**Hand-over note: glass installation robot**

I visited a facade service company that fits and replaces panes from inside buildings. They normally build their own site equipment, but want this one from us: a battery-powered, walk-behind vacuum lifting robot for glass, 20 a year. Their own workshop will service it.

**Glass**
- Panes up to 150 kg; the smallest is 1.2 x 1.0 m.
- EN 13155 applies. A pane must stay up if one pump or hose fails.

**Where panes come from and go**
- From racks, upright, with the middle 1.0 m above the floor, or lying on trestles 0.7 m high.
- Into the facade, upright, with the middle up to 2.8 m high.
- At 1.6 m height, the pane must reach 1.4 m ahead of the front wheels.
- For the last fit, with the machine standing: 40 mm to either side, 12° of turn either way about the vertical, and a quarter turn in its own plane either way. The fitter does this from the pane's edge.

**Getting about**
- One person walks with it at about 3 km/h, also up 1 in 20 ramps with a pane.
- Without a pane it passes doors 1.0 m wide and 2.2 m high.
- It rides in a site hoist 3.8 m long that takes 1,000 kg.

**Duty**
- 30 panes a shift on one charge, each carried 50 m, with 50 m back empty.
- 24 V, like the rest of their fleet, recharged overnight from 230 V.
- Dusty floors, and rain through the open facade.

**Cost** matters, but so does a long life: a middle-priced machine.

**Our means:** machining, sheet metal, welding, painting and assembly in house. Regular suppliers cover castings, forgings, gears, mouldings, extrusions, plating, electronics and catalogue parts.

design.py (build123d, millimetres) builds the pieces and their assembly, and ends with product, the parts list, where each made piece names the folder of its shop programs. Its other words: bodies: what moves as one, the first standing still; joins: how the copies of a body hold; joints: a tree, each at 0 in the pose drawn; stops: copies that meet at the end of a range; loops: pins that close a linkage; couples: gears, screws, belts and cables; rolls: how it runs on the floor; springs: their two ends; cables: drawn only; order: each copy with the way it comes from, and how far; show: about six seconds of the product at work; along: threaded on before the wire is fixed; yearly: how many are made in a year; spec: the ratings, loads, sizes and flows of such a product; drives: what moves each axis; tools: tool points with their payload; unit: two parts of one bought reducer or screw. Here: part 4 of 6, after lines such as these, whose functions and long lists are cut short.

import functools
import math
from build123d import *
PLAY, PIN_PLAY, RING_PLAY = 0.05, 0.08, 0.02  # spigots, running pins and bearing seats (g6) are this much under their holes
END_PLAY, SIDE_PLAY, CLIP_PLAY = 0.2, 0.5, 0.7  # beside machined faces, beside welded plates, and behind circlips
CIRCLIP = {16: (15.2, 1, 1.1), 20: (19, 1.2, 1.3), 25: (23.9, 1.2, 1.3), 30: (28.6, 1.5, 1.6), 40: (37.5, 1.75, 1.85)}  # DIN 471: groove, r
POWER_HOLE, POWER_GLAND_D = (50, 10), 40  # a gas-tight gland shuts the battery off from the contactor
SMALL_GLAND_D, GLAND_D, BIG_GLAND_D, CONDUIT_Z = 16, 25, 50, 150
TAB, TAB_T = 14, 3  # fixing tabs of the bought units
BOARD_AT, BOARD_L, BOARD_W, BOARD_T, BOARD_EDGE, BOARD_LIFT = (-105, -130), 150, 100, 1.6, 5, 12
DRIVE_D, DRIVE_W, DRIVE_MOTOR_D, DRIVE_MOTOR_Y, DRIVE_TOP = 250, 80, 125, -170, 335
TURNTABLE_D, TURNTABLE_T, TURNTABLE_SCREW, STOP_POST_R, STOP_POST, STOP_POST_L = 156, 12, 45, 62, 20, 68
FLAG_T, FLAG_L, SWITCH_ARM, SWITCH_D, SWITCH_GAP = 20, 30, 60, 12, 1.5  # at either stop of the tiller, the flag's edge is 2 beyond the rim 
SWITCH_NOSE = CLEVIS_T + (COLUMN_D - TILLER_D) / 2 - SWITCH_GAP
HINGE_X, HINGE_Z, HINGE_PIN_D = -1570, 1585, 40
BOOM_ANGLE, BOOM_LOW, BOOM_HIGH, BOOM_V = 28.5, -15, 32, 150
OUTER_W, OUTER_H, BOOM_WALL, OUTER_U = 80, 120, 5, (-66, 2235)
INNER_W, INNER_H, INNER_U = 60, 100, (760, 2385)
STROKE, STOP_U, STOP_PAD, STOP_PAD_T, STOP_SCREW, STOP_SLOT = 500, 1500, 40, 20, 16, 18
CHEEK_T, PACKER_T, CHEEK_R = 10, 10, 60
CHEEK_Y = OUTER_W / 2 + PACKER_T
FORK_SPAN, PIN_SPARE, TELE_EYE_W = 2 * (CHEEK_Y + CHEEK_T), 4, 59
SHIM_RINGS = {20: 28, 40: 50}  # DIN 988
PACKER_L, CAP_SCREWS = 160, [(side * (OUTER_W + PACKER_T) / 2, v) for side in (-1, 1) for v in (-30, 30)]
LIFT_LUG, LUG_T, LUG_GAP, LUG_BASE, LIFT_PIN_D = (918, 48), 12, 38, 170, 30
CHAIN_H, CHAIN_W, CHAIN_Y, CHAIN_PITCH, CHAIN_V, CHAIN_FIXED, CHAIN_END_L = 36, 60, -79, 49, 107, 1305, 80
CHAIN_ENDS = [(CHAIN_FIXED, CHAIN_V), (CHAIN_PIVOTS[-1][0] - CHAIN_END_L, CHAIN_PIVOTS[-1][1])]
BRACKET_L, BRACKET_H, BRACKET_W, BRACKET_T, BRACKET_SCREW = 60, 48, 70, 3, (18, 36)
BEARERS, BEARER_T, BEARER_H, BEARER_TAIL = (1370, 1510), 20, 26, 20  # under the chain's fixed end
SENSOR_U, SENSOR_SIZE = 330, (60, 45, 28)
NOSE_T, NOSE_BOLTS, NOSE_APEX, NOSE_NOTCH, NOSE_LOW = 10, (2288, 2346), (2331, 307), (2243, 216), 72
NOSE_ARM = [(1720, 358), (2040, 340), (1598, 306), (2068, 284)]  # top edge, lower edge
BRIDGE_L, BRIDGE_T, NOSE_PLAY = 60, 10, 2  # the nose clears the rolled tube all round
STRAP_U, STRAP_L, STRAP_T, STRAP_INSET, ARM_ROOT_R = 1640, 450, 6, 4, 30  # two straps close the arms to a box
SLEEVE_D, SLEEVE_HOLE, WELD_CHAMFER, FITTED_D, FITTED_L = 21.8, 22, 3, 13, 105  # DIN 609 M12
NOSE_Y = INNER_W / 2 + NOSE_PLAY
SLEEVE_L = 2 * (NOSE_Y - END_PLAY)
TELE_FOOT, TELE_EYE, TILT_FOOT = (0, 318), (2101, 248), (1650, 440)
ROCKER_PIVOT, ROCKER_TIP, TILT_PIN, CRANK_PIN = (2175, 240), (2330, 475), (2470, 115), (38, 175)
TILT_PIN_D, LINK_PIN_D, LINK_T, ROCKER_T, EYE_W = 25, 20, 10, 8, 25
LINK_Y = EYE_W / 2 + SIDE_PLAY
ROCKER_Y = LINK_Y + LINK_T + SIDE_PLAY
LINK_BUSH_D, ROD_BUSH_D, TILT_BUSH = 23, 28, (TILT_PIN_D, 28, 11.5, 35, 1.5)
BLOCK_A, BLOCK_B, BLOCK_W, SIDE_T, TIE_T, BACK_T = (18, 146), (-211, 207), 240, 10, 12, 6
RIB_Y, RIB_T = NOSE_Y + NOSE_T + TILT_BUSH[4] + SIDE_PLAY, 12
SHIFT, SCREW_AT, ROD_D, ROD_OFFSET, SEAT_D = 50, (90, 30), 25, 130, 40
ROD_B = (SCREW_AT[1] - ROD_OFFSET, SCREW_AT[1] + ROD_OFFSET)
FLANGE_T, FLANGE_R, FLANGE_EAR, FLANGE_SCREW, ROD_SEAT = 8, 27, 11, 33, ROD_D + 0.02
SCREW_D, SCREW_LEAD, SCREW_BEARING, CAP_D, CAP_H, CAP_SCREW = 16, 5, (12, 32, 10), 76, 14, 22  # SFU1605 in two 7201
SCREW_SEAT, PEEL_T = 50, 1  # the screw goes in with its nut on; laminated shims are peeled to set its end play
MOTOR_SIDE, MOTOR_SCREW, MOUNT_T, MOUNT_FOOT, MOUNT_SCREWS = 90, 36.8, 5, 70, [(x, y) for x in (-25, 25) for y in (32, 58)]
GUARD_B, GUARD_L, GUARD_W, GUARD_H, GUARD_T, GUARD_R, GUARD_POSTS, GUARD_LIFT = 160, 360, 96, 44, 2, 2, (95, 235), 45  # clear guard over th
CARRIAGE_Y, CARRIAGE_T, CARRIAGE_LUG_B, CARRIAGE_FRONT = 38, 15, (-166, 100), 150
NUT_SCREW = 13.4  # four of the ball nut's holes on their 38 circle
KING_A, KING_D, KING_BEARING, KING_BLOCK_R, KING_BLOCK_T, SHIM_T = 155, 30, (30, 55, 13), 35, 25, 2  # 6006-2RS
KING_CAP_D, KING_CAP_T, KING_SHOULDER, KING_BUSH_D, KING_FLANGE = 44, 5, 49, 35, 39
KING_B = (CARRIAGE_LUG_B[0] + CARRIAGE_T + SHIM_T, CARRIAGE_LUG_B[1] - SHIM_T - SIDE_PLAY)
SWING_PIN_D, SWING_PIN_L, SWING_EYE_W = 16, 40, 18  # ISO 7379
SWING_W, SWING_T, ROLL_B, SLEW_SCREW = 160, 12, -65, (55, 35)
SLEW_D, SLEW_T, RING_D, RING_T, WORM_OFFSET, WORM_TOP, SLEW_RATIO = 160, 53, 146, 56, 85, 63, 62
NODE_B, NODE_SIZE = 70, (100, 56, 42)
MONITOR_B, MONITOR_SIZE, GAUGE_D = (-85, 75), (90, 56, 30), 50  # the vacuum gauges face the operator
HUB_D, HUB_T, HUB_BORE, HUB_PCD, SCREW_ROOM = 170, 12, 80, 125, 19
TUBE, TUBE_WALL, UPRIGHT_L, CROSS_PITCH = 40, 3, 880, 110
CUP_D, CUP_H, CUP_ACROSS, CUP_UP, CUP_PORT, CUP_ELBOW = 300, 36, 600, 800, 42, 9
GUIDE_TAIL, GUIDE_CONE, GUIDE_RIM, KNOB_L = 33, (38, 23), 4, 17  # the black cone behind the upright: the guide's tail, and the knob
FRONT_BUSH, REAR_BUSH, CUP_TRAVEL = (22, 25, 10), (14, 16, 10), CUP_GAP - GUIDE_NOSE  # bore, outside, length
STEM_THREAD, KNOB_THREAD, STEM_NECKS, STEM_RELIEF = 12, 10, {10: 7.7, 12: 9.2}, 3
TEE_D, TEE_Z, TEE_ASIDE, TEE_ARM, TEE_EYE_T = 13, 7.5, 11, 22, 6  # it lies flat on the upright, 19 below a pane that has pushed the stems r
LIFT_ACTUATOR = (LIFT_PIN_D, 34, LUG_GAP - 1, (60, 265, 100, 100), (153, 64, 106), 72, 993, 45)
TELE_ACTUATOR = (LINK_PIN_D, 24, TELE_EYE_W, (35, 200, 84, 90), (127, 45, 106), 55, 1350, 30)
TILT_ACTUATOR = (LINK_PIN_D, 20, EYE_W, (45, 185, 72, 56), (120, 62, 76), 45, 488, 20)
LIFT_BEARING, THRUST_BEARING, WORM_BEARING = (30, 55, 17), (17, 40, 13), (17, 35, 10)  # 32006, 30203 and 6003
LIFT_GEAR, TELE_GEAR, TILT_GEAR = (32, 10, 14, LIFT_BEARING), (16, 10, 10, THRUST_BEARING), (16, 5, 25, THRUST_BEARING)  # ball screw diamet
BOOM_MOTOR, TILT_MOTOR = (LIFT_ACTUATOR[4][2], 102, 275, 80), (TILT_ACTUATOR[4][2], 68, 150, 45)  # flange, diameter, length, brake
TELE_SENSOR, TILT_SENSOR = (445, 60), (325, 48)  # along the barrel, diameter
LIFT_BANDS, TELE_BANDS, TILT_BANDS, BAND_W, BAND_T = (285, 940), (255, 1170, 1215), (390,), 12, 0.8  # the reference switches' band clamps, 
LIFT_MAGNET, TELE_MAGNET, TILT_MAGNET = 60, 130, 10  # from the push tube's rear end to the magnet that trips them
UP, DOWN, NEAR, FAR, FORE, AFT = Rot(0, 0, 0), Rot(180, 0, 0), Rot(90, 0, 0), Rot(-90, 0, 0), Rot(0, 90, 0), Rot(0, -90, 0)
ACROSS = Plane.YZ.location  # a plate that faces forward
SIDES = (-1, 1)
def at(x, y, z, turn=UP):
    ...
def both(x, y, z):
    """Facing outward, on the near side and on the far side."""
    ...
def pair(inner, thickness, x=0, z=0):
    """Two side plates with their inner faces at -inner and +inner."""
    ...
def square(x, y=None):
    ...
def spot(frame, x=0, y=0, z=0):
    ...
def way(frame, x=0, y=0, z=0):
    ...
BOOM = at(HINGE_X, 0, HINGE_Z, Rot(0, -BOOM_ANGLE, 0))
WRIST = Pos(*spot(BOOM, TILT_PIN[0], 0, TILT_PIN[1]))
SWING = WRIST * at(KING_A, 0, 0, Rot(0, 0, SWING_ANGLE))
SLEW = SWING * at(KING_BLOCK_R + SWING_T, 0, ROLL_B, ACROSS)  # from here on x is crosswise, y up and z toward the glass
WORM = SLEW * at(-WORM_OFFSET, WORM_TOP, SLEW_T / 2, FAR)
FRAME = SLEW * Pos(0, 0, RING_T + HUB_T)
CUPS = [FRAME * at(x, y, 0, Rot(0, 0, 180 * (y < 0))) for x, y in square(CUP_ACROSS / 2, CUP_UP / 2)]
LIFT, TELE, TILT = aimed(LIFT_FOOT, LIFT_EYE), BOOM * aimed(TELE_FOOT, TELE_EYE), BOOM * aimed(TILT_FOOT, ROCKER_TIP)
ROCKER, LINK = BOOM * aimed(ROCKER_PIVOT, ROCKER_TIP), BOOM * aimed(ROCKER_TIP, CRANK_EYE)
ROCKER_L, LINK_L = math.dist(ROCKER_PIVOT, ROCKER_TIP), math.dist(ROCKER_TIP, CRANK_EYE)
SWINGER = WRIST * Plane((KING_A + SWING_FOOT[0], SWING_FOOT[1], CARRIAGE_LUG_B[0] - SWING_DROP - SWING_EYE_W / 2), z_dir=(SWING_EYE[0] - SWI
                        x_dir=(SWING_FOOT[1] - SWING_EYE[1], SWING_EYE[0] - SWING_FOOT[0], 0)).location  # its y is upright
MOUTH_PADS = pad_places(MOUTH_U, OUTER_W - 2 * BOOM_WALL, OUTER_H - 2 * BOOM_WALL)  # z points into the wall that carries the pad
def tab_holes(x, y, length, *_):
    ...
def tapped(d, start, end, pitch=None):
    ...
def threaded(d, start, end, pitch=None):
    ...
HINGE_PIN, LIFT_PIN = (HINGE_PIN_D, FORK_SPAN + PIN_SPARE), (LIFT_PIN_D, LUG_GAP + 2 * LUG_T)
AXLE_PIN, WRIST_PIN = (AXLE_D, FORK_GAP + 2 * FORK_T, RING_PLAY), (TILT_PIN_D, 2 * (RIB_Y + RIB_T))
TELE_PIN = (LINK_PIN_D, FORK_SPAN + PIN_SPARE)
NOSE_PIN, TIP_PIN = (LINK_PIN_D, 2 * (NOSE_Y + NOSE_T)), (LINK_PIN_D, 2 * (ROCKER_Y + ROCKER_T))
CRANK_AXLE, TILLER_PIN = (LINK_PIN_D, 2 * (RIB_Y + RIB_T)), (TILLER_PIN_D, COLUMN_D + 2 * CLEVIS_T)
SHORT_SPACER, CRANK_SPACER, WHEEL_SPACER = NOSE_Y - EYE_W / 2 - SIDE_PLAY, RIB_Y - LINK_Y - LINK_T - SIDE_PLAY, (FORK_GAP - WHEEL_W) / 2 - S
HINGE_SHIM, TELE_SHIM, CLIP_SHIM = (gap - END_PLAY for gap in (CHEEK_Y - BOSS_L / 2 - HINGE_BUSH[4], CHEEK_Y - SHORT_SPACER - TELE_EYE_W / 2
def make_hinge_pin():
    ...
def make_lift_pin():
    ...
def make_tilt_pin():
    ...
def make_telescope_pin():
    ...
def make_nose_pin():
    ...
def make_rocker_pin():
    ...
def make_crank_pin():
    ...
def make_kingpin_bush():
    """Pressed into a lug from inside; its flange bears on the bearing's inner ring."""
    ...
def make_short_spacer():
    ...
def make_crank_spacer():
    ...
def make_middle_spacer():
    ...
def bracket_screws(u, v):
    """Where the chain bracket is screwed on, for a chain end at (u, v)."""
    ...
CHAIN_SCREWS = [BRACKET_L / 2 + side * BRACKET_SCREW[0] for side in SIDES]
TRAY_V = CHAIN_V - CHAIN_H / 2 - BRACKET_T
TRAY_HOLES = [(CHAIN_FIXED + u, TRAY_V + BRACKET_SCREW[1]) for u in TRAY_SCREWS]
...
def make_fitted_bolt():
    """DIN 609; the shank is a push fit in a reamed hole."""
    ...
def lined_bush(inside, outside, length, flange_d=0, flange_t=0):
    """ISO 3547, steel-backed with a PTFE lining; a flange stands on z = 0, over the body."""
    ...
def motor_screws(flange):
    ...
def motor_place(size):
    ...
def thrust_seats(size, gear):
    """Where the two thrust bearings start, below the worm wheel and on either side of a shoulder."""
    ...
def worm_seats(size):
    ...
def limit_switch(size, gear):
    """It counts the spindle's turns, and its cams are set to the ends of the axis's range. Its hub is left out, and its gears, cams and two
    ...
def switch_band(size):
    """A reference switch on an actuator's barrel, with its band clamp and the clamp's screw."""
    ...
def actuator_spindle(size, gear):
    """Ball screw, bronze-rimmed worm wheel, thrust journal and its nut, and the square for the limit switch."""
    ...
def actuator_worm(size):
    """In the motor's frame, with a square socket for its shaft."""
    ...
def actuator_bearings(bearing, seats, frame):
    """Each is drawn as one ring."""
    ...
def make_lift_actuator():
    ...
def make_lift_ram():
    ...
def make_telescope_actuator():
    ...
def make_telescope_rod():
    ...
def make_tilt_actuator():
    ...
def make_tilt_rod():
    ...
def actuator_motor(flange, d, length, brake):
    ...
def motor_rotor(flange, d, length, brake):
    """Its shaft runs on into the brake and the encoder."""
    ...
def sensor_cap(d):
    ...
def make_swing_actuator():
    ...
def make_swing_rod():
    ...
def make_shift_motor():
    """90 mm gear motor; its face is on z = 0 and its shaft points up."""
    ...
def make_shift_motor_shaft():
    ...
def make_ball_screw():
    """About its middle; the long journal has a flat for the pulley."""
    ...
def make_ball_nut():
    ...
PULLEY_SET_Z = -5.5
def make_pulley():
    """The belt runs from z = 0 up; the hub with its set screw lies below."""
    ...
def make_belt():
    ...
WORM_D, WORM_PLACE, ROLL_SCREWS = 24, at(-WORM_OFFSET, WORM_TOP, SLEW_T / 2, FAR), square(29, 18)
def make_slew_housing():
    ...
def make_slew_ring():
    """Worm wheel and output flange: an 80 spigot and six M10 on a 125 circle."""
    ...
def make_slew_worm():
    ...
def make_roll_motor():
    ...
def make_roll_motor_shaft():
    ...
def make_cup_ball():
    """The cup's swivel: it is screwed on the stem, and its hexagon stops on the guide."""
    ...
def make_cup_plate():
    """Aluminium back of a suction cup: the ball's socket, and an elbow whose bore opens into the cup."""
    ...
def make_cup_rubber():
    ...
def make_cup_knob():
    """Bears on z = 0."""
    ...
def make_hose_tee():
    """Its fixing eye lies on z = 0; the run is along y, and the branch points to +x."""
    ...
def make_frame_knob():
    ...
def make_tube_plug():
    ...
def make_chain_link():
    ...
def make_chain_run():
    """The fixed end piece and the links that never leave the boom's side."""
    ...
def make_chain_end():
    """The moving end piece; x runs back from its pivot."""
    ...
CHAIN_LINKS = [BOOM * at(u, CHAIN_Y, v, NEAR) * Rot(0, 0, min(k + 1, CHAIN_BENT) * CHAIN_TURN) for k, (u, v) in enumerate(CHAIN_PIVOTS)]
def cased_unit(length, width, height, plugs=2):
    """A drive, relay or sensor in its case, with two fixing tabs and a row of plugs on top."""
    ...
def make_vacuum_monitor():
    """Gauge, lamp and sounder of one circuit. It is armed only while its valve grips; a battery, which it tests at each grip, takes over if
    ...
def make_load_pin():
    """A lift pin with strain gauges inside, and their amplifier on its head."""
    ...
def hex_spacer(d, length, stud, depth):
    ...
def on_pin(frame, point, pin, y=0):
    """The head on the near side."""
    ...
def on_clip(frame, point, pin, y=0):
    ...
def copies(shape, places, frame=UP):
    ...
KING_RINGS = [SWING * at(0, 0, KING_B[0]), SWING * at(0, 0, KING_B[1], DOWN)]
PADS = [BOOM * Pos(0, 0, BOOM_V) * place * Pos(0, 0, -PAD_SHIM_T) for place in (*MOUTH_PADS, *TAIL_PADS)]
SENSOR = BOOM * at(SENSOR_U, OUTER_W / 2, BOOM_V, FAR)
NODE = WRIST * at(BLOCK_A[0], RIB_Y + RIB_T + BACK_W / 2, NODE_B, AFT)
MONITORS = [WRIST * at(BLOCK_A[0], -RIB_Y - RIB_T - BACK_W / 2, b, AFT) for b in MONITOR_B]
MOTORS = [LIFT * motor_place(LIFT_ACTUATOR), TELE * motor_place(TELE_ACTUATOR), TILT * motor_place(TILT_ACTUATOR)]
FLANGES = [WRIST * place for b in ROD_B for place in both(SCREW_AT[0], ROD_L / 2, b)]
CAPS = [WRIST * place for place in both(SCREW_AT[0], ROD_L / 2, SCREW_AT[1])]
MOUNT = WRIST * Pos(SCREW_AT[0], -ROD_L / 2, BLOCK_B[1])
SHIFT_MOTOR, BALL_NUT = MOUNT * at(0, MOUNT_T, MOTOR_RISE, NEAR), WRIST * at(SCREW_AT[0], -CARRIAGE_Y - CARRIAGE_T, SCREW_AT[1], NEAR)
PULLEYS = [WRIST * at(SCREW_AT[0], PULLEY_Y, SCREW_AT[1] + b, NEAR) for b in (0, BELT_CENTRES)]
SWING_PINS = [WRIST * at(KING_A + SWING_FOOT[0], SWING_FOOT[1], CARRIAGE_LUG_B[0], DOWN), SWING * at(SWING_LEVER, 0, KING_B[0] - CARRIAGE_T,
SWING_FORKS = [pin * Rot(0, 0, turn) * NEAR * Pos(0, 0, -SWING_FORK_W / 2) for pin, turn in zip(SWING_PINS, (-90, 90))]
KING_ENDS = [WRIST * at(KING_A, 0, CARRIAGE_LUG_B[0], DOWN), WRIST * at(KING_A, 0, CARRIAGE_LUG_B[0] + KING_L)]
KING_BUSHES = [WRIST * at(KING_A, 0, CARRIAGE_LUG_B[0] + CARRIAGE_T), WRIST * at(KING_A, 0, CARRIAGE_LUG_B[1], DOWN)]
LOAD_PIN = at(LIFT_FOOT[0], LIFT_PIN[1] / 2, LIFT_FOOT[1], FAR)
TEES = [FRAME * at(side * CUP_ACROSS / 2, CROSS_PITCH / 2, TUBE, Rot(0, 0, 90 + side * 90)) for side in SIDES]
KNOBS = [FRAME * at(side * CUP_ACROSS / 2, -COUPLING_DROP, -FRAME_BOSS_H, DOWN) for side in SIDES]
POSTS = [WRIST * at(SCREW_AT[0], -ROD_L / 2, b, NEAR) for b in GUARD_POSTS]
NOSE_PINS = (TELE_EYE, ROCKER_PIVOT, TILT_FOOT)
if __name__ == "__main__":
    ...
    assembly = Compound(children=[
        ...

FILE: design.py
        *copies(make_packer(), pair(OUTER_W / 2, PACKER_T, OUTER_U[0] + PACKER_L / 2, BOOM_V), BOOM),  # Packer
        *copies(make_boom_cheek(), pair(CHEEK_Y, CHEEK_T), BOOM),  # Boom cheek
        *copies(make_lift_lug(), pair(LUG_GAP / 2, LUG_T, *LIFT_LUG), BOOM),  # Lift lug
        BOOM * at(STOP_U, OUTER_W / 2, BOOM_V, FAR) * make_stop_pad(),  # Stop pad-1
        BOOM * at(STOP_U, OUTER_W / 2 + STOP_PAD_T, BOOM_V, FAR) * cap_screw(STOP_SCREW, 35),  # Stop screw-1
        on_pin(BOOM, (0, 0), HINGE_PIN, PIN_SPARE / 2) * make_hinge_pin(),  # Hinge pin-1
        *copies(shim_pack(HINGE_PIN_D, HINGE_SHIM), both(0, CHEEK_Y - HINGE_SHIM, 0), BOOM),  # Hinge shim
        BOOM * at(0, FORK_SPAN / 2, 0, FAR) * shim_pack(HINGE_PIN_D, CLIP_SHIM),  # Hinge pin shim-1
        on_clip(BOOM, (0, 0), HINGE_PIN, PIN_SPARE / 2) * circlip(40),  # Circlip 40-1
        SENSOR * cased_unit(*SENSOR_SIZE, 1),  # Inclinometer-1
        *copies(cap_screw(4, 8), [place * Pos(x, y, TAB_T) for place, size in ((SENSOR, SENSOR_SIZE), (NODE, NODE_SIZE), *[(m, MONITOR_SIZE) for m in MONITORS]) for x, y in tab_holes(0, 0, *size)]),  # Sensor screw
        LIFT * make_lift_actuator(),  # Lift actuator-1
        LIFT * make_lift_ram(),  # Lift ram-1
        *copies(switch_band(LIFT_ACTUATOR), [Pos(0, 0, z) for z in LIFT_BANDS], LIFT),  # Lift band
        LIFT * actuator_spindle(LIFT_ACTUATOR, LIFT_GEAR),  # Lift spindle-1
        LIFT * limit_switch(LIFT_ACTUATOR, LIFT_GEAR),  # Lift limit switch-1
        MOTORS[0] * actuator_worm(LIFT_ACTUATOR),  # Lift worm-1
        *actuator_bearings(LIFT_GEAR[3], thrust_seats(LIFT_ACTUATOR, LIFT_GEAR), LIFT),  # Lift thrust bearing
        *actuator_bearings(WORM_BEARING, worm_seats(LIFT_ACTUATOR), MOTORS[0]),  # Lift worm bearing
        *copies(actuator_motor(*BOOM_MOTOR), MOTORS[:2]),  # Boom motor
        *copies(motor_rotor(*BOOM_MOTOR), MOTORS[:2]),  # Boom motor rotor
        *copies(cap_screw(6, 20), [place * Pos(x, y, 10) for place, size in zip(MOTORS, (LIFT_ACTUATOR, TELE_ACTUATOR, TILT_ACTUATOR)) for x, y in motor_screws(size[4][2])]),  # Motor screw
        LOAD_PIN * make_load_pin(),  # Load pin-1
        on_pin(BOOM, LIFT_LUG, LIFT_PIN) * make_lift_pin(),  # Lift pin-1
        *copies(circlip(30), [LOAD_PIN * at(0, 0, -LIFT_PIN[1] - CLIP_PLAY, DOWN), on_clip(BOOM, LIFT_LUG, LIFT_PIN), *[cup * Pos(0, 0, GUIDE_GROOVE) for cup in CUPS]]),  # Circlip 30
        # Telescope
        BOOM * Pos(0, 0, BOOM_V) * make_inner_boom(),  # Inner boom-1
        *copies(make_boom_sleeve(), [at(u, SLEEVE_L / 2, BOOM_V, NEAR) for u in NOSE_BOLTS], BOOM),  # Boom sleeve
        *copies(make_wear_pad(), PADS),  # Wear pad
        *copies(make_pad_shim(), PADS),  # Pad shim
        TELE * make_telescope_actuator(),  # Telescope actuator-1
        TELE * make_telescope_rod(),  # Telescope rod-1
        *copies(switch_band(TELE_ACTUATOR), [Pos(0, 0, z) for z in TELE_BANDS], TELE),  # Telescope band
        TELE * actuator_spindle(TELE_ACTUATOR, TELE_GEAR),  # Telescope spindle-1
        TELE * limit_switch(TELE_ACTUATOR, TELE_GEAR),  # Telescope limit switch-1
        MOTORS[1] * actuator_worm(TELE_ACTUATOR),  # Telescope worm-1
        *actuator_bearings(TELE_GEAR[3], thrust_seats(TELE_ACTUATOR, TELE_GEAR), TELE),  # Telescope thrust bearing
        *actuator_bearings(WORM_BEARING, worm_seats(TELE_ACTUATOR), MOTORS[1]),  # Telescope worm bearing
        TELE * at(0, -TELE_ACTUATOR[5] / 2 - 3, TELE_SENSOR[0], NEAR) * sensor_cap(TELE_SENSOR[1]),  # Telescope sensor-1
        on_pin(BOOM, TELE_FOOT, TELE_PIN, PIN_SPARE / 2) * make_telescope_pin(),  # Telescope pin-1
        *copies(shim_pack(LINK_PIN_D, TELE_SHIM), both(TELE_FOOT[0], TELE_EYE_W / 2 + END_PLAY, TELE_FOOT[1]), BOOM),  # Telescope shim
        BOOM * at(TELE_FOOT[0], FORK_SPAN / 2, TELE_FOOT[1], FAR) * shim_pack(LINK_PIN_D, CLIP_SHIM),  # Telescope pin shim-1
        BOOM * at(CHAIN_FIXED, -OUTER_W / 2, TRAY_V, Rot(0, 0, 180)) * make_chain_tray(),  # Chain tray-1
        *copies(make_tray_bearer(), [at(u - BEARER_T / 2, 0, BOOM_V - OUTER_H / 2, ACROSS) for u in BEARERS], BOOM),  # Tray bearer
        *copies(button_screw(5, 8), [at(u, -OUTER_W / 2 - BRACKET_T, v, NEAR) for u, v in TRAY_HOLES], BOOM),  # Tray screw
        BOOM * at(CHAIN_ENDS[1][0], -NOSE_Y - NOSE_T, CHAIN_ENDS[1][1] - CHAIN_H / 2 - BRACKET_T, Rot(0, 0, 180)) * make_chain_bracket(),  # Chain bracket-1
        *copies(button_screw(5, 12), [at(u, -NOSE_Y - NOSE_T - BRACKET_T, v, NEAR) for u, v in bracket_screws(*CHAIN_ENDS[1])], BOOM),  # Bracket screw
        BOOM * at(CHAIN_FIXED, CHAIN_Y, CHAIN_V, NEAR) * make_chain_run(),  # Chain run-1
        *copies(make_chain_link(), CHAIN_LINKS[:-1]),  # Chain link
        CHAIN_LINKS[-1] * make_chain_end(),  # Chain end-1
        *copies(button_screw(5, 8), [at(u + screw, CHAIN_Y, v - CHAIN_H / 2 - BRACKET_T, DOWN) for u, v in CHAIN_ENDS for screw in CHAIN_SCREWS], BOOM),  # Chain screw
        # Nose and tilt
        *copies(make_nose_plate(), pair(NOSE_Y, NOSE_T), BOOM),  # Nose plate
        *copies(make_nose_bridge(), [Pos(NOSE_NOTCH[0] + BRIDGE_L / 2 + 5, 0, BOOM_V - INNER_H / 2 - NOSE_PLAY - BRIDGE_T), Pos(INNER_U[1] - BRIDGE_L / 2 - 5, 0, BOOM_V + INNER_H / 2 + NOSE_PLAY)], BOOM),  # Nose bridge
        *copies(make_nose_strap(), [along_arm(*NOSE_ARM[:2], -STRAP_INSET - STRAP_T), along_arm(*NOSE_ARM[2:], STRAP_INSET)], BOOM),  # Nose strap
        *copies(make_fitted_bolt(), [at(u, -NOSE_PIN[1] / 2, BOOM_V, NEAR) for u in NOSE_BOLTS], BOOM),  # Nose bolt
        *copies(lock_nut(12), [at(u, NOSE_PIN[1] / 2, BOOM_V, FAR) for u in NOSE_BOLTS], BOOM),  # Nose nut
        *copies(make_nose_pin(), [on_pin(BOOM, point, NOSE_PIN) for point in NOSE_PINS]),  # Nose pin
        *copies(make_short_spacer(), [*both(TELE_FOOT[0], CHEEK_Y - SHORT_SPACER, TELE_FOOT[1]), *[p for u, v in (TELE_EYE, TILT_FOOT) for p in both(u, NOSE_Y - SHORT_SPACER, v)]], BOOM),  # Short spacer
        LINK * at(0, LINK_Y, LINK_L, NEAR) * make_middle_spacer(),  # Middle spacer-1
        *copies(make_crank_spacer(), both(CRANK_PIN[0], RIB_Y - CRANK_SPACER, CRANK_PIN[1]), WRIST),  # Crank spacer
        *copies(lined_bush(*TILT_BUSH), both(0, NOSE_PIN[1] / 2, 0), WRIST),  # Tilt bush
        on_pin(WRIST, (0, 0), WRIST_PIN) * make_tilt_pin(),  # Tilt pin-1
        TILT * make_tilt_actuator(),  # Tilt actuator-1
        TILT * make_tilt_rod(),  # Tilt rod-1
        *copies(switch_band(TILT_ACTUATOR), [Pos(0, 0, z) for z in TILT_BANDS], TILT),  # Tilt band
        TILT * actuator_spindle(TILT_ACTUATOR, TILT_GEAR),  # Tilt spindle-1
        TILT * limit_switch(TILT_ACTUATOR, TILT_GEAR),  # Tilt limit switch-1
        MOTORS[2] * actuator_worm(TILT_ACTUATOR),  # Tilt worm-1
        *actuator_bearings(TILT_GEAR[3], thrust_seats(TILT_ACTUATOR, TILT_GEAR), TILT),  # Tilt thrust bearing
        *actuator_bearings(WORM_BEARING, worm_seats(TILT_ACTUATOR), MOTORS[2]),  # Tilt worm bearing
        MOTORS[2] * actuator_motor(*TILT_MOTOR),  # Tilt motor-1
        MOTORS[2] * motor_rotor(*TILT_MOTOR),  # Tilt motor rotor-1
        TILT * at(0, -TILT_ACTUATOR[5] / 2 - 3, TILT_SENSOR[0], NEAR) * sensor_cap(TILT_SENSOR[1]),  # Tilt sensor-1
        *copies(make_rocker(), pair(ROCKER_Y, ROCKER_T), ROCKER),  # Rocker
        ROCKER * at(0, ROCKER_Y, 0, NEAR) * make_rocker_hub(),  # Rocker hub-1
        *copies(make_tilt_link(), pair(LINK_Y, LINK_T), LINK),  # Tilt link
        *copies(lined_bush(LINK_PIN_D, LINK_BUSH_D, LINK_T), [ROCKER * place for place in both(0, ROCKER_Y + ROCKER_T, 0)] + [LINK * both(0, LINK_Y + LINK_T, z)[k] for k in (0, 1) for z in (0, LINK_L)]),  # Link bush
        on_pin(BOOM, ROCKER_TIP, TIP_PIN) * make_rocker_pin(),  # Rocker pin-1
        WRIST * at(CRANK_PIN[0], CRANK_AXLE[1] / 2, CRANK_PIN[1], FAR) * make_crank_pin(),  # Crank pin-1
        *copies(circlip(20), [on_clip(BOOM, TELE_FOOT, TELE_PIN, PIN_SPARE / 2), *[on_clip(BOOM, point, NOSE_PIN) for point in NOSE_PINS], on_clip(BOOM, ROCKER_TIP, TIP_PIN),
                              WRIST * at(CRANK_PIN[0], -CRANK_AXLE[1] / 2 - CLIP_PLAY, CRANK_PIN[1], NEAR)]),  # Circlip 20
        # Wrist block and side shift
        WRIST * pair(BLOCK_W / 2, SIDE_T)[0] * make_right_side(),  # Right side-1
        WRIST * pair(BLOCK_W / 2, SIDE_T)[1] * make_left_side(),  # Left side-1
        WRIST * Pos(0, 0, BLOCK_B[1] - TIE_T) * make_top_tie(),  # Top tie-1
        WRIST * Pos(0, 0, BLOCK_B[0]) * make_bottom_tie(),  # Bottom tie-1
        *copies(make_wrist_rib(), pair(RIB_Y, RIB_T), WRIST),  # Wrist rib
        WRIST * at(BLOCK_A[0], -RIB_Y - RIB_T - BACK_W / 2, 0, ACROSS) * make_right_back(),  # Right back-1
        WRIST * at(BLOCK_A[0], RIB_Y + RIB_T + BACK_W / 2, 0, ACROSS) * make_left_back(),  # Left back-1
        NODE * cased_unit(*NODE_SIZE, 3),  # Wrist node-1
        *copies(make_vacuum_monitor(), MONITORS),  # Vacuum monitor
        *copies(make_guide_rod(), [at(SCREW_AT[0], -ROD_L / 2, b, FAR) for b in ROD_B], WRIST),  # Guide rod
        *copies(make_rod_flange(), [place * DOWN for place in FLANGES]),  # Rod flange
        *copies(cap_screw(8, 25), [place * Pos(0, 0, FLANGE_T) for place in FLANGES[::2]]),  # Rod screw
        *copies(button_screw(6, 16), [place * Pos(s * FLANGE_SCREW, 0, FLANGE_T) for place in FLANGES for s in SIDES]),  # Flange screw
        *copies(make_bearing_cap(), CAPS),  # Bearing cap
        *copies(button_screw(5, 20), [place * Pos(x, y, CAP_H) for place in CAPS for x, y in square(CAP_SCREW)]),  # Cap screw
        *copies(plain_ring(12, 18.4, 0, 10), CAPS),  # Screw bearing inner
        *copies(plain_ring(18.5, 32, 0, 10), CAPS),  # Screw bearing outer
        *copies(plain_ring(12, 18, -PEEL_T, 0), CAPS),  # Bearing shim
        WRIST * at(SCREW_AT[0], 0, SCREW_AT[1], NEAR) * make_ball_screw(),  # Ball screw-1
        BALL_NUT * make_ball_nut(),  # Ball nut-1
        *copies(cap_screw(5, 20), [Pos(x, y, 10) for x, y in square(NUT_SCREW)], BALL_NUT),  # Nut screw
        MOUNT * make_motor_mount(),  # Motor mount-1
        *copies(cap_screw(6, 16), [Pos(x, y, MOUNT_T) for x, y in MOUNT_SCREWS], MOUNT),  # Mount screw
        SHIFT_MOTOR * make_shift_motor(),  # Shift motor-1
        SHIFT_MOTOR * make_shift_motor_shaft(),  # Shift motor shaft-1
        *copies(button_screw(6, 16), [Pos(x, y, MOUNT_T) for x, y in square(MOTOR_SCREW)], SHIFT_MOTOR),  # Shift motor screw
        *copies(make_pulley(), PULLEYS),  # Pulley
        *copies(plain_ring(0, 5, -8, 0), [place * at(13, 0, PULLEY_SET_Z, FORE) for place in PULLEYS]),  # Set screw
        PULLEYS[0] * make_belt(),  # Belt-1
        *copies(hex_spacer(5, GUARD_LIFT, 8, 12), POSTS),  # Guard post
        WRIST * at(SCREW_AT[0], -ROD_L / 2 - GUARD_LIFT - GUARD_T, GUARD_B, FAR) * Rot(0, 0, 180) * make_belt_guard(),  # Belt guard-1
        *copies(button_screw(5, 10), [place * Pos(0, 0, GUARD_LIFT + GUARD_T) for place in POSTS]),  # Guard screw
        # Carriage and swing
        *copies(make_carriage_cheek(), pair(CARRIAGE_Y, CARRIAGE_T), WRIST),  # Carriage cheek
        *copies(lined_bush(ROD_D + 2 * PLAY, ROD_BUSH_D, CARRIAGE_T), [place for b in ROD_B for place in both(SCREW_AT[0], CARRIAGE_Y + CARRIAGE_T, b)], WRIST),  # Rod bush
        WRIST * Pos(KING_A, 0, CARRIAGE_LUG_B[1]) * make_upper_lug(),  # Upper lug-1
        WRIST * Pos(KING_A, 0, CARRIAGE_LUG_B[0]) * make_lower_lug(),  # Lower lug-1
        WRIST * Pos(KING_A, 0, CARRIAGE_LUG_B[0]) * make_kingpin(),  # Kingpin-1
        WRIST * Pos(KING_A, 0, KING_B[0] + KING_BEARING[2]) * make_kingpin_tube(),  # Kingpin tube-1
        *copies(make_kingpin_cap(), KING_ENDS),  # Kingpin cap
        *copies(cap_screw(10, 25), [place * Pos(0, 0, KING_CAP_T) for place in KING_ENDS]),  # Kingpin screw
        *copies(make_kingpin_bush(), KING_BUSHES),  # Kingpin bush
        *copies(plain_ring(KING_D, 40, 0, KING_BEARING[2]), KING_RINGS),  # Swing bearing inner
        *copies(plain_ring(40.1, KING_BEARING[1], 0, KING_BEARING[2]), KING_RINGS),  # Swing bearing outer
        *copies(make_bearing_block(), [place * DOWN for place in KING_RINGS]),  # Bearing block
        SLEW * Pos(0, 0, -SWING_T) * make_swing_plate(),  # Swing plate-1
        SWING * Pos(0, 0, KING_B[0] - CARRIAGE_T) * make_swing_lever(),  # Swing lever-1
        SWINGER * make_swing_actuator(),  # Swing actuator-1
        SWINGER * make_swing_rod(),  # Swing rod-1
        *copies(make_swing_clevis(), SWING_FORKS),  # Swing clevis
        *copies(shoulder_screw(SWING_PIN_D, SWING_PIN_L, 12), SWING_PINS),  # Swing screw
        # Roll and cup frame
        SLEW * make_slew_housing(),  # Slew housing-1
        SLEW * make_slew_ring(),  # Slew ring-1

        WORM * make_slew_worm(),  # Slew worm-1
        *copies(cap_screw(10, 25), [at(x, y, -SWING_T, DOWN) for x, y in square(*SLEW_SCREW)], SLEW),  # Slew screw
        WORM * make_roll_motor(),  # Roll motor-1
        WORM * make_roll_motor_shaft(),  # Roll motor shaft-1
        *copies(cap_screw(4, 16), [Pos(x, y, 8) for x, y in ROLL_SCREWS], WORM),  # Roll motor screw
        FRAME * Pos(0, 0, -HUB_T) * make_frame_hub(),  # Frame hub-1
        *copies(cap_screw(10, 25), [Pos(x, y) for x, y in HUB_SCREWS], FRAME),  # Hub screw
        *copies(make_cross_tube(), [Pos(0, s * CROSS_PITCH / 2, TUBE / 2) for s in SIDES], FRAME),  # Cross tube
        *copies(make_upright(), [at(s * CUP_ACROSS / 2, 0, TUBE / 2, Rot(0, 0, 90)) for s in SIDES], FRAME),  # Upright
        *copies(make_tube_plug(), [at(x, y, TUBE / 2, FAR if y > 0 else NEAR) for x, y in square(CUP_ACROSS / 2, UPRIGHT_L / 2)], FRAME),  # Tube plug
        *copies(make_frame_boss(), [place * DOWN for place in KNOBS]),  # Frame boss
        *copies(make_hose_tee(), TEES),  # Hose tee
        *copies(button_screw(4, 10), [tee * Pos(0, 0, TEE_EYE_T) for tee in TEES]),  # Tee screw
        *copies(make_frame_knob(), KNOBS),  # Frame knob
        *copies(make_stem_guide(), CUPS),  # Stem guide
        *copies(lined_bush(*FRONT_BUSH), [cup * Pos(0, 0, GUIDE_TOP) for cup in CUPS]),  # Front stem bush
        *copies(lined_bush(*REAR_BUSH), [cup * at(0, 0, -GUIDE_TAIL, DOWN) for cup in CUPS]),  # Rear stem bush
        *copies(make_cup_spring(), [cup * Pos(0, 0, SPRING_Z) for cup in CUPS]),  # Cup spring
        *copies(make_cup_stem(), CUPS),  # Cup stem
        *copies(make_cup_knob(), [cup * at(0, 0, -GUIDE_TAIL, DOWN) for cup in CUPS]),  # Cup knob
        *copies(make_cup_ball(), [cup * Pos(0, 0, CUP_Z) for cup in CUPS]),  # Cup ball
        *copies(make_cup_plate(), [cup * Pos(0, 0, CUP_Z) for cup in CUPS]),  # Cup plate
        *copies(make_cup_rubber(), [cup * Pos(0, 0, CUP_Z) for cup in CUPS]),  # Cup rubber
    ])


# ---- The product
S355, S235, PIN_STEEL, SHAFT_STEEL = "structural steel S355", "mild steel S235", "alloy steel 42CrMo4", "hardened shaft steel"
BLUE, RED, CREAM, BLACK, ZINC = "#2446b4 paint", "#b01e2c paint", "#d6d3ba paint", "black paint", "zinc steel"
X, Y, Z, BACK, RIGHT, BELOW = [1, 0, 0], [0, 1, 0], [0, 0, 1], [-1, 0, 0], [0, -1, 0], [0, 0, -1]
ALONG, ABOVE, UNDER, OUT = way(BOOM, x=1), way(BOOM, z=1), way(BOOM, z=-1), way(FRAME, z=1)


def made(material, finish, *names):
    return {name: {"folder": name.lower().replace(" ", "_"), "material": material, "finish": finish} for name in names}


def standard(what, *names):
    return {name: {"bought": what} for name in names}


def bought(what, finish, grams, material="steel", threads=(), **more):
    return {"bought": what, "finish": finish, "material": material, "grams": grams, **({"threads": list(threads)} if threads else {}), **more}


def taps(d, place, points, start, end):
    return [tapped(d, spot(place, x, y, start), spot(place, x, y, end)) for x, y in points]


def motor_taps(size):
    return taps(6, motor_place(size), motor_screws(size[4][2]), 0, -12)


def sensor_threads(size, sensor):
    """The tapped boss on an actuator's barrel, and the neck of the sensor that is screwed into it."""
    along, neck, top = sensor[0], sensor[1] / 2, -size[5] / 2 - 3
    return {"male": False, "d": neck, "pitch": 1.5, "from": [0, top, along], "to": [0, top + 8, along]}, threaded(neck, (0, 0, 0), (0, 0, -7), 1.5)


def n(name, *numbers):
    return [f"{name}-{k}" for k in numbers]


def every(name, last, first=1):
    return n(name, *range(first, last + 1))


def ones(*names):
    return [f"{name}-1" for name in names]


def inner_bearings(name):
    return every(f"{name} thrust bearing", 2) + every(f"{name} worm bearing", 2)


def to_each(how, these, those):
    return [[a, b, how] for a in these for b in those]


def in_turn(how, these, those):
    return [[a, b, how] for a, b in zip(these, those)]


def put(names, direction=Z, travel=300):
    return {"put": [names] if isinstance(names, str) else names, "from": direction, "travel": travel}


def put_by(names, *moves):
    """Each move is a direction and a distance, from the place outward."""
    return {"put": [names] if isinstance(names, str) else names, "path": [[c * distance for c in direction] for direction, distance in moves]}


def group(name, *steps):
    return {"group": name, "steps": list(steps)}


def hinge(name, on, frame, point, axis=RIGHT, span=None, **more):
    return {"name": name, "type": "hinge", "on": on, "moves": name, "at": spot(frame, *point), "axis": axis, **({"range": list(span)} if span else {}), **more}


def slide(name, on, frame, span, **more):
    return {"name": name, "type": "slide", "on": on, "moves": name, "at": spot(frame), "axis": way(frame, z=1), "range": list(span), **more}


def uv(point):
    return point[0], 0, point[1]


def switchgear(magnet):
    return f"geared limit switch with two adjustable cams, magnet {magnet} along the push tube for reference switches, each on a band clip"


LIFT_UNIT = f"electric actuator 15 kN, 23 kN peak, stroke 730, ball screw 32 x 10, worm reducer 14:1, {switchgear(LIFT_MAGNET)}"
TELE_UNIT = f"electric actuator 5 kN, stroke 500, ball screw 16 x 10, worm reducer 10:1, overload clutch 6 kN, {switchgear(TELE_MAGNET)}, position sensor"
TILT_UNIT = f"electric actuator 15 kN, stroke 290, ball screw 16 x 5, worm reducer 25:1, {switchgear(TILT_MAGNET)}, position sensor"
BOOM_MOTOR_UNIT, TILT_MOTOR_UNIT = (f"permanent-magnet motor 24 V {watts} W 3000 rpm with brake and absolute encoder" for watts in (1000, 400))
SWING_UNIT = "electric screw actuator 24 V 60 W 5 kN, stroke 40, self-locking, with potentiometer and limit switches"
DRIVE_UNIT = "horizontal drive wheel 250 x 80, 24 V 750 W motor, 24:1, with spring brake and encoder"
HEAD_UNIT = "CAN tiller head with display, throttle, belly switch, horn, keys for axes and vacuum, bus terminator, and hard-wired two-channel emergency stop and shrouded release button"
PENDANT_UNIT = "CAN pendant 24 V with display, axis keys, enabling key, hard-wired two-channel emergency stop and 3.5 m coiled cord"
SLEW_UNIT = "worm slewing reducer 62:1, sealed"
ROLL_UNIT = "brushless gear motor 24 V 150 W, planetary 25:1, with brake and absolute encoder"
SHIFT_UNIT = "gear motor 90 mm, 24 V 60 W, 25:1, with brake and absolute encoder"
SCREW_UNIT = "ball screw SFU1605 with nut and machined ends"
CUP_UNIT = "suction cup 300 with aluminium back, friction ball joint M12, G1/4 elbow"
TANK_UNIT = "vacuum tank 0.6 l with check valve, 10 A pump switch, signal switch and bistable 24 V grip and release valve with position contacts, one of them potential-free"
CHAIN_UNIT = "cable chain 30 x 50, R110, 24 links, end pieces with brass inserts"
STOP_UNIT = "emergency disconnect switch 250 A with auxiliary contact"
(TELE_BOSS, TELE_NECK), (TILT_BOSS, TILT_NECK) = sensor_threads(TELE_ACTUATOR, TELE_SENSOR), sensor_threads(TILT_ACTUATOR, TILT_SENSOR)

PIECES = {
    **made(S355, BLUE, "Side rail", "End member", "Cross member", "Tongue rail", "Tongue end", "Shoe member", "Front beam", "Fork arm", "Inner leg", "Outer leg", "Fork crown", "Mast bed",
           "Lift shoe", "Shoe lug", "Keeper", "Weight hanger", "Steering head", "Neck plate", "Neck web", "Spindle", "Turntable", "Stop post", "Column", "Tiller clevis", "Tiller tube", "Spring lug", "Nut plate",
           "Wheel spacer", "Tiller flag"),
    **made(S235, BLUE, "Deck", "Front deck", "Well floor", "Right box", "Left box", "Box wall", "Cover strip", "Side cover", "Hanger cap", "Dust cap"),
    **made(S235, BLACK, "Ballast plate", "Motor mount", "Chain bracket"),
    **made(S235, CREAM, "Hood", "Hood front", "Hood gusset", "Hood back", "Cabinet body", "Cabinet front", "Cabinet back", "Cabinet lid"),
    **made(S355, RED, "Mast foot", "Mast", "Hinge boss", "Outer boom", "Packer", "Boom cheek", "Lift lug", "Stop pad", "Side doubler", "Sole doubler", "Nose plate", "Nose bridge", "Nose strap", "Right side", "Left side",
           "Top tie", "Bottom tie", "Wrist rib", "Right back", "Left back", "Carriage cheek", "Upper lug", "Lower lug", "Bearing block", "Swing plate", "Swing lever", "Frame hub", "Cross tube", "Upright", "Frame boss",
           "Short spacer", "Crank spacer", "Swing clevis"),
    **made(S235, RED, "Mast cap", "Boom cap", "Chain tray", "Tray bearer"),
    **made(S355, ZINC, "Inner boom", "Boom sleeve", "Rocker", "Rocker hub", "Tilt link", "Middle spacer", "Kingpin bush"),
    **made(S235, ZINC, "Battery clamp", "Mounting panel", "Lid post", "Hood post", "Kingpin cap", "Kingpin tube", "Hub spacer", "Panel spacer"),
    **made(PIN_STEEL, ZINC, "Hinge pin", "Lift pin", "Axle pin", "Tilt pin", "Telescope pin", "Nose pin", "Rocker pin", "Crank pin", "Tiller pin"),
    **made(SHAFT_STEEL, "chrome", "Guide rod", "Kingpin"),
    **made("stainless steel 303", "stainless steel", "Cup stem"),
    **made("stainless steel 304", "stainless steel", "Cup spring", "Pad shim"),
    **made("phosphor bronze", "bronze", "Tiller bush"),
    **made("aluminium 6061-T6", "aluminium", "Rod flange"),
    **made("aluminium 6061-T6", "black anodised aluminium", "Bearing cap", "Stem guide"),
    **made("acetal (POM)", "black plastic", "Wear pad"),
    **made("PC", "clear", "Belt guard"),
    **made("rubber", "black rubber", "Battery mat"),
    **made("FR4", "green", "Controller board"),
    # Nuts have a nylon insert; the screws of the frame, the boom and the drives go into their tapped holes with medium threadlocker
    **standard("ISO4017 M12x35", "Shoe bolt"), **standard("ISO4017 M12x190", "Ballast bolt"), **standard("ISO4017 M10x30", "Drive bolt"),
    **standard("ISO7040 M12", "Shoe nut", "Ballast nut", "Nose nut"), **standard("ISO7040 M10", "Column nut"), **standard("ISO7040 M8", "Clamp nut", "Head nut"), **standard("ISO7040 M5", "Earth nut"),
    **standard("ISO4762 M16x40", "Foot screw"), **standard("ISO4762 M16x35", "Stop screw"), **standard("ISO4762 M10x65", "Column bolt"),
    **standard("ISO4762 M10x25", "Kingpin screw", "Slew screw", "Hub screw"), "Arm screw": {"bought": "ISO4762 M10x20", "finish": ZINC}, **standard("ISO4762 M8x70", "Head bolt"),
    **standard("ISO4762 M8x25", "Rod screw"), **standard("ISO4762 M6x20", "Motor screw"), **standard("ISO4762 M6x16", "Mount screw"), **standard("ISO4762 M5x20", "Nut screw", "Panel screw"),
    **standard("ISO4762 M4x16", "Roll motor screw"), **standard("ISO4762 M4x8", "Power screw", "Unit screw", "Sensor screw"), **standard("ISO4762 M3x8", "Board screw"),
    **standard("ISO7380 M6x16", "Post screw", "Flange screw", "Shift motor screw"), **standard("ISO7380 M6x10", "Cover screw"), **standard("ISO7380 M4x6", "Hood screw"),
    **standard("ISO7380 M5x20", "Cap screw"), **standard("ISO7380 M5x12", "Boom cap screw", "Bracket screw"), **standard("ISO7380 M5x10", "Guard screw"),
    **standard("ISO7380 M5x8", "Tray screw", "Chain screw", "Clip screw", "Holster screw"), **standard("ISO7380 M4x10", "Tee screw"),
    **standard("ISO4026 M5x8", "Set screw"), **standard("ROD M8x215", "Clamp rod"), **standard("STUD M5x12", "Earth stud"), **standard("ISO2338 10x40", "Foot dowel"),
    **standard("BEARING 6205", "Wheel bearing inner", "Wheel bearing outer"),
    "Screw bearing inner": bought("sealed angular contact ball bearing 7201-2RS", "steel", 13), "Screw bearing outer": bought("sealed angular contact ball bearing 7201-2RS", "steel", 23),
    **{f"Circlip {d}": bought(f"circlip DIN 471 {d}", "blackened steel", round(d * d / 280, 1), "spring steel", flexible=True) for d in CIRCLIP},
    "Head bearing cone": bought("tapered roller bearing 32008", "steel", 175), "Head bearing cup": bought("tapered roller bearing 32008", "steel", 95),
    "Swing bearing inner": bought("sealed ball bearing 6006-2RS/C3", "steel", 45), "Swing bearing outer": bought("sealed ball bearing 6006-2RS/C3", "steel", 70),
    "Hinge bush": bought("self-lubricating flanged bush ISO 3547 40 x 44 x 26, PTFE-lined", "bronze", 60), "Tilt bush": bought("self-lubricating flanged bush ISO 3547 25 x 28 x 11.5, PTFE-lined", "bronze", 15),
    "Link bush": bought("self-lubricating bush ISO 3547 20 x 23 x 10, PTFE-lined", "bronze", 8), "Rod bush": bought("self-lubricating bush ISO 3547 25 x 28 x 15, PTFE-lined", "bronze", 14),
    "Front stem bush": bought("self-lubricating bush ISO 3547 22 x 25 x 10, PTFE-lined", "bronze", 8), "Rear stem bush": bought("self-lubricating bush ISO 3547 14 x 16 x 10, PTFE-lined", "bronze", 4),
    **{name: bought(f"pack of shim rings DIN 988 {d} x {SHIM_RINGS[d]}, chosen at assembly", "steel", grams)
       for name, d, grams in (("Hinge shim", HINGE_PIN_D, 10), ("Hinge pin shim", HINGE_PIN_D, 25), ("Telescope shim", LINK_PIN_D, 3), ("Telescope pin shim", LINK_PIN_D, 11))},
    "Nose bolt": bought("fitted bolt DIN 609 M12 x 105, 8.8", ZINC, 120, threads=[threaded(12, (0, 0, 22.5 - FITTED_L), (0, 0, -FITTED_L))]),
    "Load pin": bought("load pin 30, 25 kN, with CAN amplifier", "stainless steel", 500),
    "Lip seal": bought("shaft seal 50 x 68 x 7", "black rubber", 25, "rubber NBR"),
    "Bearing shim": bought("laminated shim 12 x 18 x 1", "steel", 1.1),
    "Clamp washer": bought("washer ISO 7093 8", ZINC, 6), "Tiller stop": bought("hardened dowel pin ISO 8734 12 x 65", "steel", 57, "bearing steel 100Cr6"),
    "Earth lug": bought("crimp ring terminal M5", "brass", 2, "copper"),
    "Locknut": bought("locknut KMK8 with locking insert", "steel", 85, threads=[{"male": False, "d": 40, "pitch": 1.5, "from": [0, 0, 0], "to": [0, 0, 9]}]),
    "Spring screw": bought("shoulder screw ISO 7379 10 x 20", "blackened steel", 26, threads=[threaded(8, (0, 0, 0), (0, 0, -12))]),
    "Swing screw": bought("shoulder screw ISO 7379 16 x 40", "blackened steel", 115, threads=[threaded(12, (0, 0, 0), (0, 0, -18))]),
    "Lid screw": bought("knurled slotted screw M6 x 14", "black plastic", 12, threads=[threaded(6, (0, 0, 0), (0, 0, -14))]),
    "Board spacer": bought("hexagon spacer M3 x 12", "brass", 3, "brass", [threaded(3, (0, 0, 0), (0, 0, -6)), tapped(3, (0, 0, BOARD_LIFT), (0, 0, BOARD_LIFT - 8))]),
    "Guard post": bought("hexagon spacer M5 x 45", ZINC, 19, threads=[threaded(5, (0, 0, 0), (0, 0, -8)), tapped(5, (0, 0, GUARD_LIFT), (0, 0, GUARD_LIFT - 12))]),
    "Gland": bought("cable gland M25", "black plastic", 20, "PA6", [threaded(GLAND_D, (0, 0, 0), (0, 0, -10), 1.5)]),
    "Sensor gland": bought("cable gland M16", "black plastic", 8, "PA6", [threaded(SMALL_GLAND_D, (0, 0, 0), (0, 0, -10), 1.5)]),
    "Mains inlet": bought("three-pole mains inlet 230 V with 6.3 A fuse, M25", "blue plastic", 30, "PA6", [threaded(GLAND_D, (0, 0, 0), (0, 0, -16), 1.5)]),
    "Conduit gland": bought("conduit gland M50 with ten-hole sealing insert and weep hole", "black plastic", 80, "PA6", [threaded(BIG_GLAND_D, (0, 0, 0), (0, 0, -10), 1.5)]),
    "Conduit seal": bought("end seal for conduit 42 with nine-hole sealing insert, IP66", "black plastic", 45, "PA6"),
    "Conduit branch": bought("sealed branch for conduit 42 with an outlet for cable 12, IP66", "black plastic", 35, "PA6"),
    "Battery gland": bought("gas-tight cable gland M40 with two-hole seal", "black plastic", 45, "PA6", [threaded(POWER_GLAND_D, (0, 0, 0), (0, 0, -10), 1.5)]),
    **{name: bought(f"gland locknut M{d}", "black plastic", grams, "PA6", [tapped(d, (0, 0, 0), (0, 0, 6), 1.5)])
       for name, d, grams in (("Sensor gland nut", SMALL_GLAND_D, 2), ("Gland nut", GLAND_D, 4), ("Battery gland nut", POWER_GLAND_D, 8), ("Conduit nut", BIG_GLAND_D, 12))},
    "Key switch": bought("key switch 24 V 10 A, M25", "chrome", 70, "zinc", [threaded(GLAND_D, (0, 0, 0), (0, 0, -12), 1.5)]),
    **{name: bought(f"{what}, M25 bulkhead", finish, grams, material, [threaded(GLAND_D, (0, 0, 0), (0, 0, -10), 1.5)]) for name, what, finish, grams, material in (
        ("Water trap", "vacuum filter with water trap and drain cock", "clear", 90, "PC"), ("Silencer", "exhaust silencer for two hoses", "black plastic", 20, "PA6"),
        ("Breather", "membrane breather plug", "black plastic", 12, "PA6"))},
    "Tiller switch": bought("flush inductive proximity switch M12 x 1, 24 V, range 4", "stainless steel", 25, "brass", [threaded(SWITCH_D, (0, 0, 0), (0, 0, -SWITCH_NOSE), 1)]),
    "Terminal boot": bought("insulating boot for a battery terminal", "black rubber", 15, "rubber"),
    "Grommet": bought("membrane grommet 40", "black rubber", 8, "rubber"),
    "Conduit clip": bought("P-clip 42", ZINC, 26), "Seal clip": bought("P-clip 46", ZINC, 28), "Nose clip": bought("P-clip 26", ZINC, 17), "Cable clip": bought("P-clip 6", ZINC, 8),
    "Tube plug": bought("ribbed plug for 40 x 40 x 3 tube", "#b01e2c plastic", 9, "HDPE"),
    "Front wheel": bought("wheel 400 x 70, solid rubber on cast iron, 600 kg", "#26262a rubber", 19000, "cast iron"),
    "Drive unit": bought(DRIVE_UNIT, BLACK, 28000, threads=taps(10, UP, square(TURNTABLE_SCREW), DRIVE_TOP - DRIVE_D / 2, DRIVE_TOP - DRIVE_D / 2 - 22)),
    "Drive wheel": bought(DRIVE_UNIT, "black rubber", 7000),
    "Tiller head": bought(HEAD_UNIT, "black plastic", 1800, "PA6-GF30"), "Belly button": bought(HEAD_UNIT, "#d8402a plastic", 60, "PA6"), "Throttle": bought(HEAD_UNIT, "#d8284a plastic", 20, "PA6"),
    "Emergency stop": bought(HEAD_UNIT, "#d8402a plastic", 15, "PA6"), "Release button": bought(HEAD_UNIT, "grey plastic", 5, "PA6"), "Tiller display": bought(HEAD_UNIT, "#c8ced4 plastic", 10, "PC"),
    "Pendant": bought(PENDANT_UNIT, "black plastic", 450, "PA6"), "Pendant stop": bought(PENDANT_UNIT, "#d8402a plastic", 15, "PA6"), "Holster": bought("wall holder for a pendant", "black plastic", 90, "PA6"),
    "Gas spring": bought("gas spring 8/19, 250 N, stroke 60", "#e0e0e0 paint", 110), "Gas rod": bought("gas spring 8/19, 250 N, stroke 60", "chrome", 45),
    "Battery": bought("sealed AGM lead battery 12 V 150 Ah, GC12", "dark grey plastic", 42000, "PP"),
    "Traction controller": bought("traction controller 24 V 150 A with brake output", "black plastic", 700, "aluminium"),
    "Contactor": bought("main contactor 24 V 200 A", "black plastic", 450, "PBT-GF30"),
    "Main fuse": bought("fuse holder with fuses of 200, 20, 7.5, 7.5 and 5 A", "black plastic", 150, "PBT-GF30"), "Feed fuse": bought("fuse holder with two slow 100 A fuses", "black plastic", 130, "PBT-GF30"),
    "Stop button": bought(STOP_UNIT, "#d8402a plastic", 60, "PA6"), "Isolator": bought(STOP_UNIT, "black plastic", 350, "PBT-GF30"),
    "Servo drive": bought("CAN servo drive 24 V, 60 A, 100 A peak, with encoder input and brake output", "black anodised aluminium", 480, "aluminium"),
    "Terminal block": bought("fused terminal block 125 A, six fused ways and a negative bar", "grey plastic", 250, "PA6"),
    "Signal terminals": bought("two-tier terminal block, 32 ways, 20 A, with bridges", "grey plastic", 180, "PA6"),
    "Safety relay": bought("two-channel safety relay 24 V", "yellow plastic", 180, "PA6"),
    "Charger": bought("sealed battery charger 24 V 15 A", "aluminium", 1300, "aluminium"),
    "Vacuum pump": bought("diaphragm vacuum pump 24 V 60 W, -0.85 bar", "dark grey paint", 1400, "aluminium"),
    "Vacuum tank": bought(TANK_UNIT, "aluminium", 420, "aluminium"), "Valve block": bought(TANK_UNIT, "black plastic", 380, "aluminium"),
    "Inclinometer": bought("CAN inclinometer 24 V", "black plastic", 110, "PA6"),
    "Wrist node": bought("junction box with CAN inclinometer, bus terminator and two hose bulkheads with gauge ports", "black plastic", 350, "PA6"),
    "Vacuum monitor": bought("vacuum gauge 50 with low-vacuum lamp and sounder, 24 V, with arming input, 9 V backup battery, battery lamp and test button", "black plastic", 220, "ABS"),
    "Lift actuator": bought(LIFT_UNIT, "#242428 paint", 15000, threads=motor_taps(LIFT_ACTUATOR)), "Lift ram": bought(LIFT_UNIT, "chrome", 6300),
    "Lift spindle": bought(LIFT_UNIT, "steel", 6400), "Lift worm": bought(LIFT_UNIT, "steel", 850),
    "Telescope actuator": bought(TELE_UNIT, "#242428 paint", 12000, threads=[*motor_taps(TELE_ACTUATOR), TELE_BOSS]), "Telescope rod": bought(TELE_UNIT, "steel", 5800),
    "Telescope spindle": bought(TELE_UNIT, "steel", 2500), "Telescope worm": bought(TELE_UNIT, "steel", 380), "Telescope sensor": bought(TELE_UNIT, "white plastic", 90, "ABS", [TELE_NECK]),
    "Tilt actuator": bought(TILT_UNIT, "#242428 paint", 4200, threads=[*motor_taps(TILT_ACTUATOR), TILT_BOSS]), "Tilt rod": bought(TILT_UNIT, "steel", 500),
    "Tilt spindle": bought(TILT_UNIT, "steel", 1500), "Tilt worm": bought(TILT_UNIT, "steel", 400), "Tilt sensor": bought(TILT_UNIT, "light grey plastic", 60, "ABS", [TILT_NECK]),
    "Lift band": bought(LIFT_UNIT, "stainless steel", 45), "Telescope band": bought(TELE_UNIT, "stainless steel", 40), "Tilt band": bought(TILT_UNIT, "stainless steel", 35),
    **{f"{name} limit switch": bought(unit, "black plastic", 30, "PA6") for name, unit in (("Lift", LIFT_UNIT), ("Telescope", TELE_UNIT), ("Tilt", TILT_UNIT))},
    **{f"{name} {kind} bearing": bought(unit, "steel", grams, "bearing steel 100Cr6") for name, unit, thrust in (("Lift", LIFT_UNIT, 170), ("Telescope", TELE_UNIT, 80), ("Tilt", TILT_UNIT, 80))
       for kind, grams in (("thrust", thrust), ("worm", 40))},
    "Boom motor": bought(BOOM_MOTOR_UNIT, "#2a2c44 paint", 6300), "Boom motor rotor": bought(BOOM_MOTOR_UNIT, "steel", 3200),
    "Tilt motor": bought(TILT_MOTOR_UNIT, "#8c8c8c paint", 1650), "Tilt motor rotor": bought(TILT_MOTOR_UNIT, "steel", 750),
    "Swing actuator": bought(SWING_UNIT, BLACK, 1500), "Swing rod": bought(SWING_UNIT, "chrome", 300),
    "Chain run": bought(CHAIN_UNIT, "#46484a plastic", 520, "PA6", [t for u in CHAIN_SCREWS for t in taps(5, at(u, -CHAIN_H / 2, 0, FAR), [(0, 0)], 0, 5)]),
    "Chain end": bought(CHAIN_UNIT, "#46484a plastic", 50, "PA6", [t for u in CHAIN_SCREWS for t in taps(5, at(CHAIN_END_L - u, CHAIN_H / 2, 0, NEAR), [(0, 0)], 0, 5)]),
    "Chain link": bought(CHAIN_UNIT, "#46484a plastic", 38, "PA6"),
    "Ball screw": bought(SCREW_UNIT, "steel", 420), "Ball nut": bought(SCREW_UNIT, "steel", 220),
    "Shift motor": bought(SHIFT_UNIT, BLACK, 3200, threads=taps(6, UP, square(MOTOR_SCREW), 0, -14)), "Shift motor shaft": bought(SHIFT_UNIT, "steel", 90),
    "Pulley": bought("timing pulley HTD 5M, 40 teeth, 15 wide, bore 12", "#e8e8e8 aluminium", 150, "aluminium", taps(5, at(0, 0, PULLEY_SET_Z, FORE), [(0, 0)], 14, 6)),
    "Belt": bought("timing belt HTD 720-5M-15", "black rubber", 40, "rubber"),
    "Slew housing": bought(SLEW_UNIT, "#2e2a2a paint", 3600, threads=taps(10, UP, square(*SLEW_SCREW), 0, 16) + taps(4, WORM_PLACE, ROLL_SCREWS, 0, -10)),
    "Slew ring": bought(SLEW_UNIT, "blackened steel", 3400, threads=taps(10, UP, HUB_SCREWS, RING_T, RING_T - 16)), "Slew worm": bought(SLEW_UNIT, "steel", 350),
    "Roll motor": bought(ROLL_UNIT, "#2e2a2a paint", 1700), "Roll motor shaft": bought(ROLL_UNIT, "steel", 50),
    "Cup plate": bought(CUP_UNIT, "aluminium", 400, "aluminium"), "Cup rubber": bought(CUP_UNIT, "#26262e rubber", 810, "rubber"),
    "Cup ball": bought(CUP_UNIT, ZINC, 45, threads=[tapped(STEM_THREAD, (0, 0, 0), (0, 0, 18))]),
    "Cup knob": bought("knob nut M10 with steel insert and nylon lock", "black plastic", 12, "PA6-GF30", [tapped(KNOB_THREAD, (0, 0, 0), (0, 0, KNOB_L - 2))]),
    "Hose tee": bought("push-in union tee for hose 6, with fixing eye", "black plastic", 12, "PBT-GF30"),
    "Frame knob": bought("grip knob M6", "black plastic", 20, "PA6-GF30", [threaded(6, (0, 0, 0), (0, 0, -8))]),
}
# The stem's threads take the knob and the cup
PIECES["Cup stem"]["threads"] = [threaded(KNOB_THREAD, (0, 0, STEM_ENDS[0]), (0, 0, -GUIDE_TAIL)), threaded(STEM_THREAD, (0, 0, CUP_Z), (0, 0, STEM_ENDS[1]))]

IN_MOUTH, ON_TAIL = range(1, len(MOUTH_PADS) + 1), range(len(MOUTH_PADS) + 1, len(PADS) + 1)
LIFT_SWITCHES, TELE_SWITCHES, TILT_SWITCHES = (every(f"{name} band", len(bands)) for name, bands in (("Lift", LIFT_BANDS), ("Telescope", TELE_BANDS), ("Tilt", TILT_BANDS)))
BODIES = {
    "chassis": ["Deck-1"],
    "right wheel": ["Front wheel-1", *n("Wheel bearing outer", 1, 2)],
    "left wheel": ["Front wheel-2", *n("Wheel bearing outer", 3, 4)],
    "steering": [*ones("Spindle", "Turntable", "Stop post", "Dust cap", "Locknut", "Drive unit", "Column", "Column bolt", "Column nut", "Tiller pin", "Circlip 16", "Spring screw"),
                 *every("Head bearing cone", 2), *every("Drive bolt", 4), *every("Tiller clevis", 2), *every("Tiller stop", 2), *every("Tiller switch", 2)],
    "drive wheel": ["Drive wheel-1"],
    "tiller": [*ones("Tiller tube", "Tiller flag", "Tiller bush", "Spring lug", "Tiller head", "Tiller display", "Belly button", "Emergency stop", "Release button", "Head bolt", "Head nut"), *every("Throttle", 2), "Spring screw-2"],
    "gas spring": ["Gas spring-1"],
    "gas rod": ["Gas rod-1"],
    "lift": [*ones("Outer boom", "Boom cap", "Stop pad", "Stop screw", "Hinge pin", "Circlip 40", "Inclinometer", "Telescope pin", "Circlip 20", "Chain tray", "Chain run"),
             *ones("Sole doubler", "Hinge pin shim", "Telescope pin shim", "Conduit seal"), *every("Side doubler", 2), *every("Hinge shim", 2), *every("Telescope shim", 2), *n("Pad shim", *IN_MOUTH), "Seal clip-2",
             *every("Packer", 2), *every("Boom cap screw", 4), *every("Boom cheek", 2), *every("Lift lug", 2), *every("Sensor screw", 2), "Lift pin-1", "Circlip 30-2", *n("Wear pad", *IN_MOUTH), *every("Short spacer", 2),
             *every("Tray bearer", 2), *every("Tray screw", 4), *every("Chain screw", 2), *n("Conduit clip", 4, 5), *every("Clip screw", 7, 5)],
    "lift actuator": ["Lift actuator-1", "Lift limit switch-1", "Boom motor-1", *every("Motor screw", 4), *inner_bearings("Lift"), *LIFT_SWITCHES],
    "lift ram": ["Lift ram-1"],
    "lift spindle": ["Lift spindle-1"],
    "lift rotor": ["Boom motor rotor-1", "Lift worm-1"],
    "telescope": ["Inner boom-1", *every("Nose plate", 2), *every("Nose bridge", 2), *every("Nose strap", 2), *every("Nose bolt", 2), *every("Nose nut", 2), *every("Nose pin", 3), *every("Circlip 20", 4, 2),
                  *every("Short spacer", 6, 3), *every("Tilt bush", 2), "Chain bracket-1", "Chain end-1", *every("Bracket screw", 2), *n("Chain screw", 3, 4),
                  *every("Boom sleeve", 2), *every("Nose clip", 2), *n("Clip screw", 10, 11), *n("Wear pad", *ON_TAIL), *n("Pad shim", *ON_TAIL)],
    "telescope actuator": ["Telescope actuator-1", "Telescope sensor-1", "Telescope limit switch-1", "Boom motor-2", *every("Motor screw", 8, 5), *inner_bearings("Telescope"), *TELE_SWITCHES],
    "telescope rod": ["Telescope rod-1"],
    "telescope spindle": ["Telescope spindle-1"],
    "telescope rotor": ["Boom motor rotor-2", "Telescope worm-1"],
    "tilt actuator": [*ones("Tilt actuator", "Tilt motor", "Tilt sensor", "Tilt limit switch"), *every("Motor screw", 12, 9), *inner_bearings("Tilt"), *TILT_SWITCHES],
    "tilt rod": ["Tilt rod-1"],
    "tilt spindle": ["Tilt spindle-1"],
    "tilt rotor": ["Tilt motor rotor-1", "Tilt worm-1"],
    "rocker": [*every("Rocker", 2), "Rocker hub-1", *every("Link bush", 2), "Rocker pin-1", "Circlip 20-5"],
    "link": [*every("Tilt link", 2), "Middle spacer-1", *every("Link bush", 6, 3)],
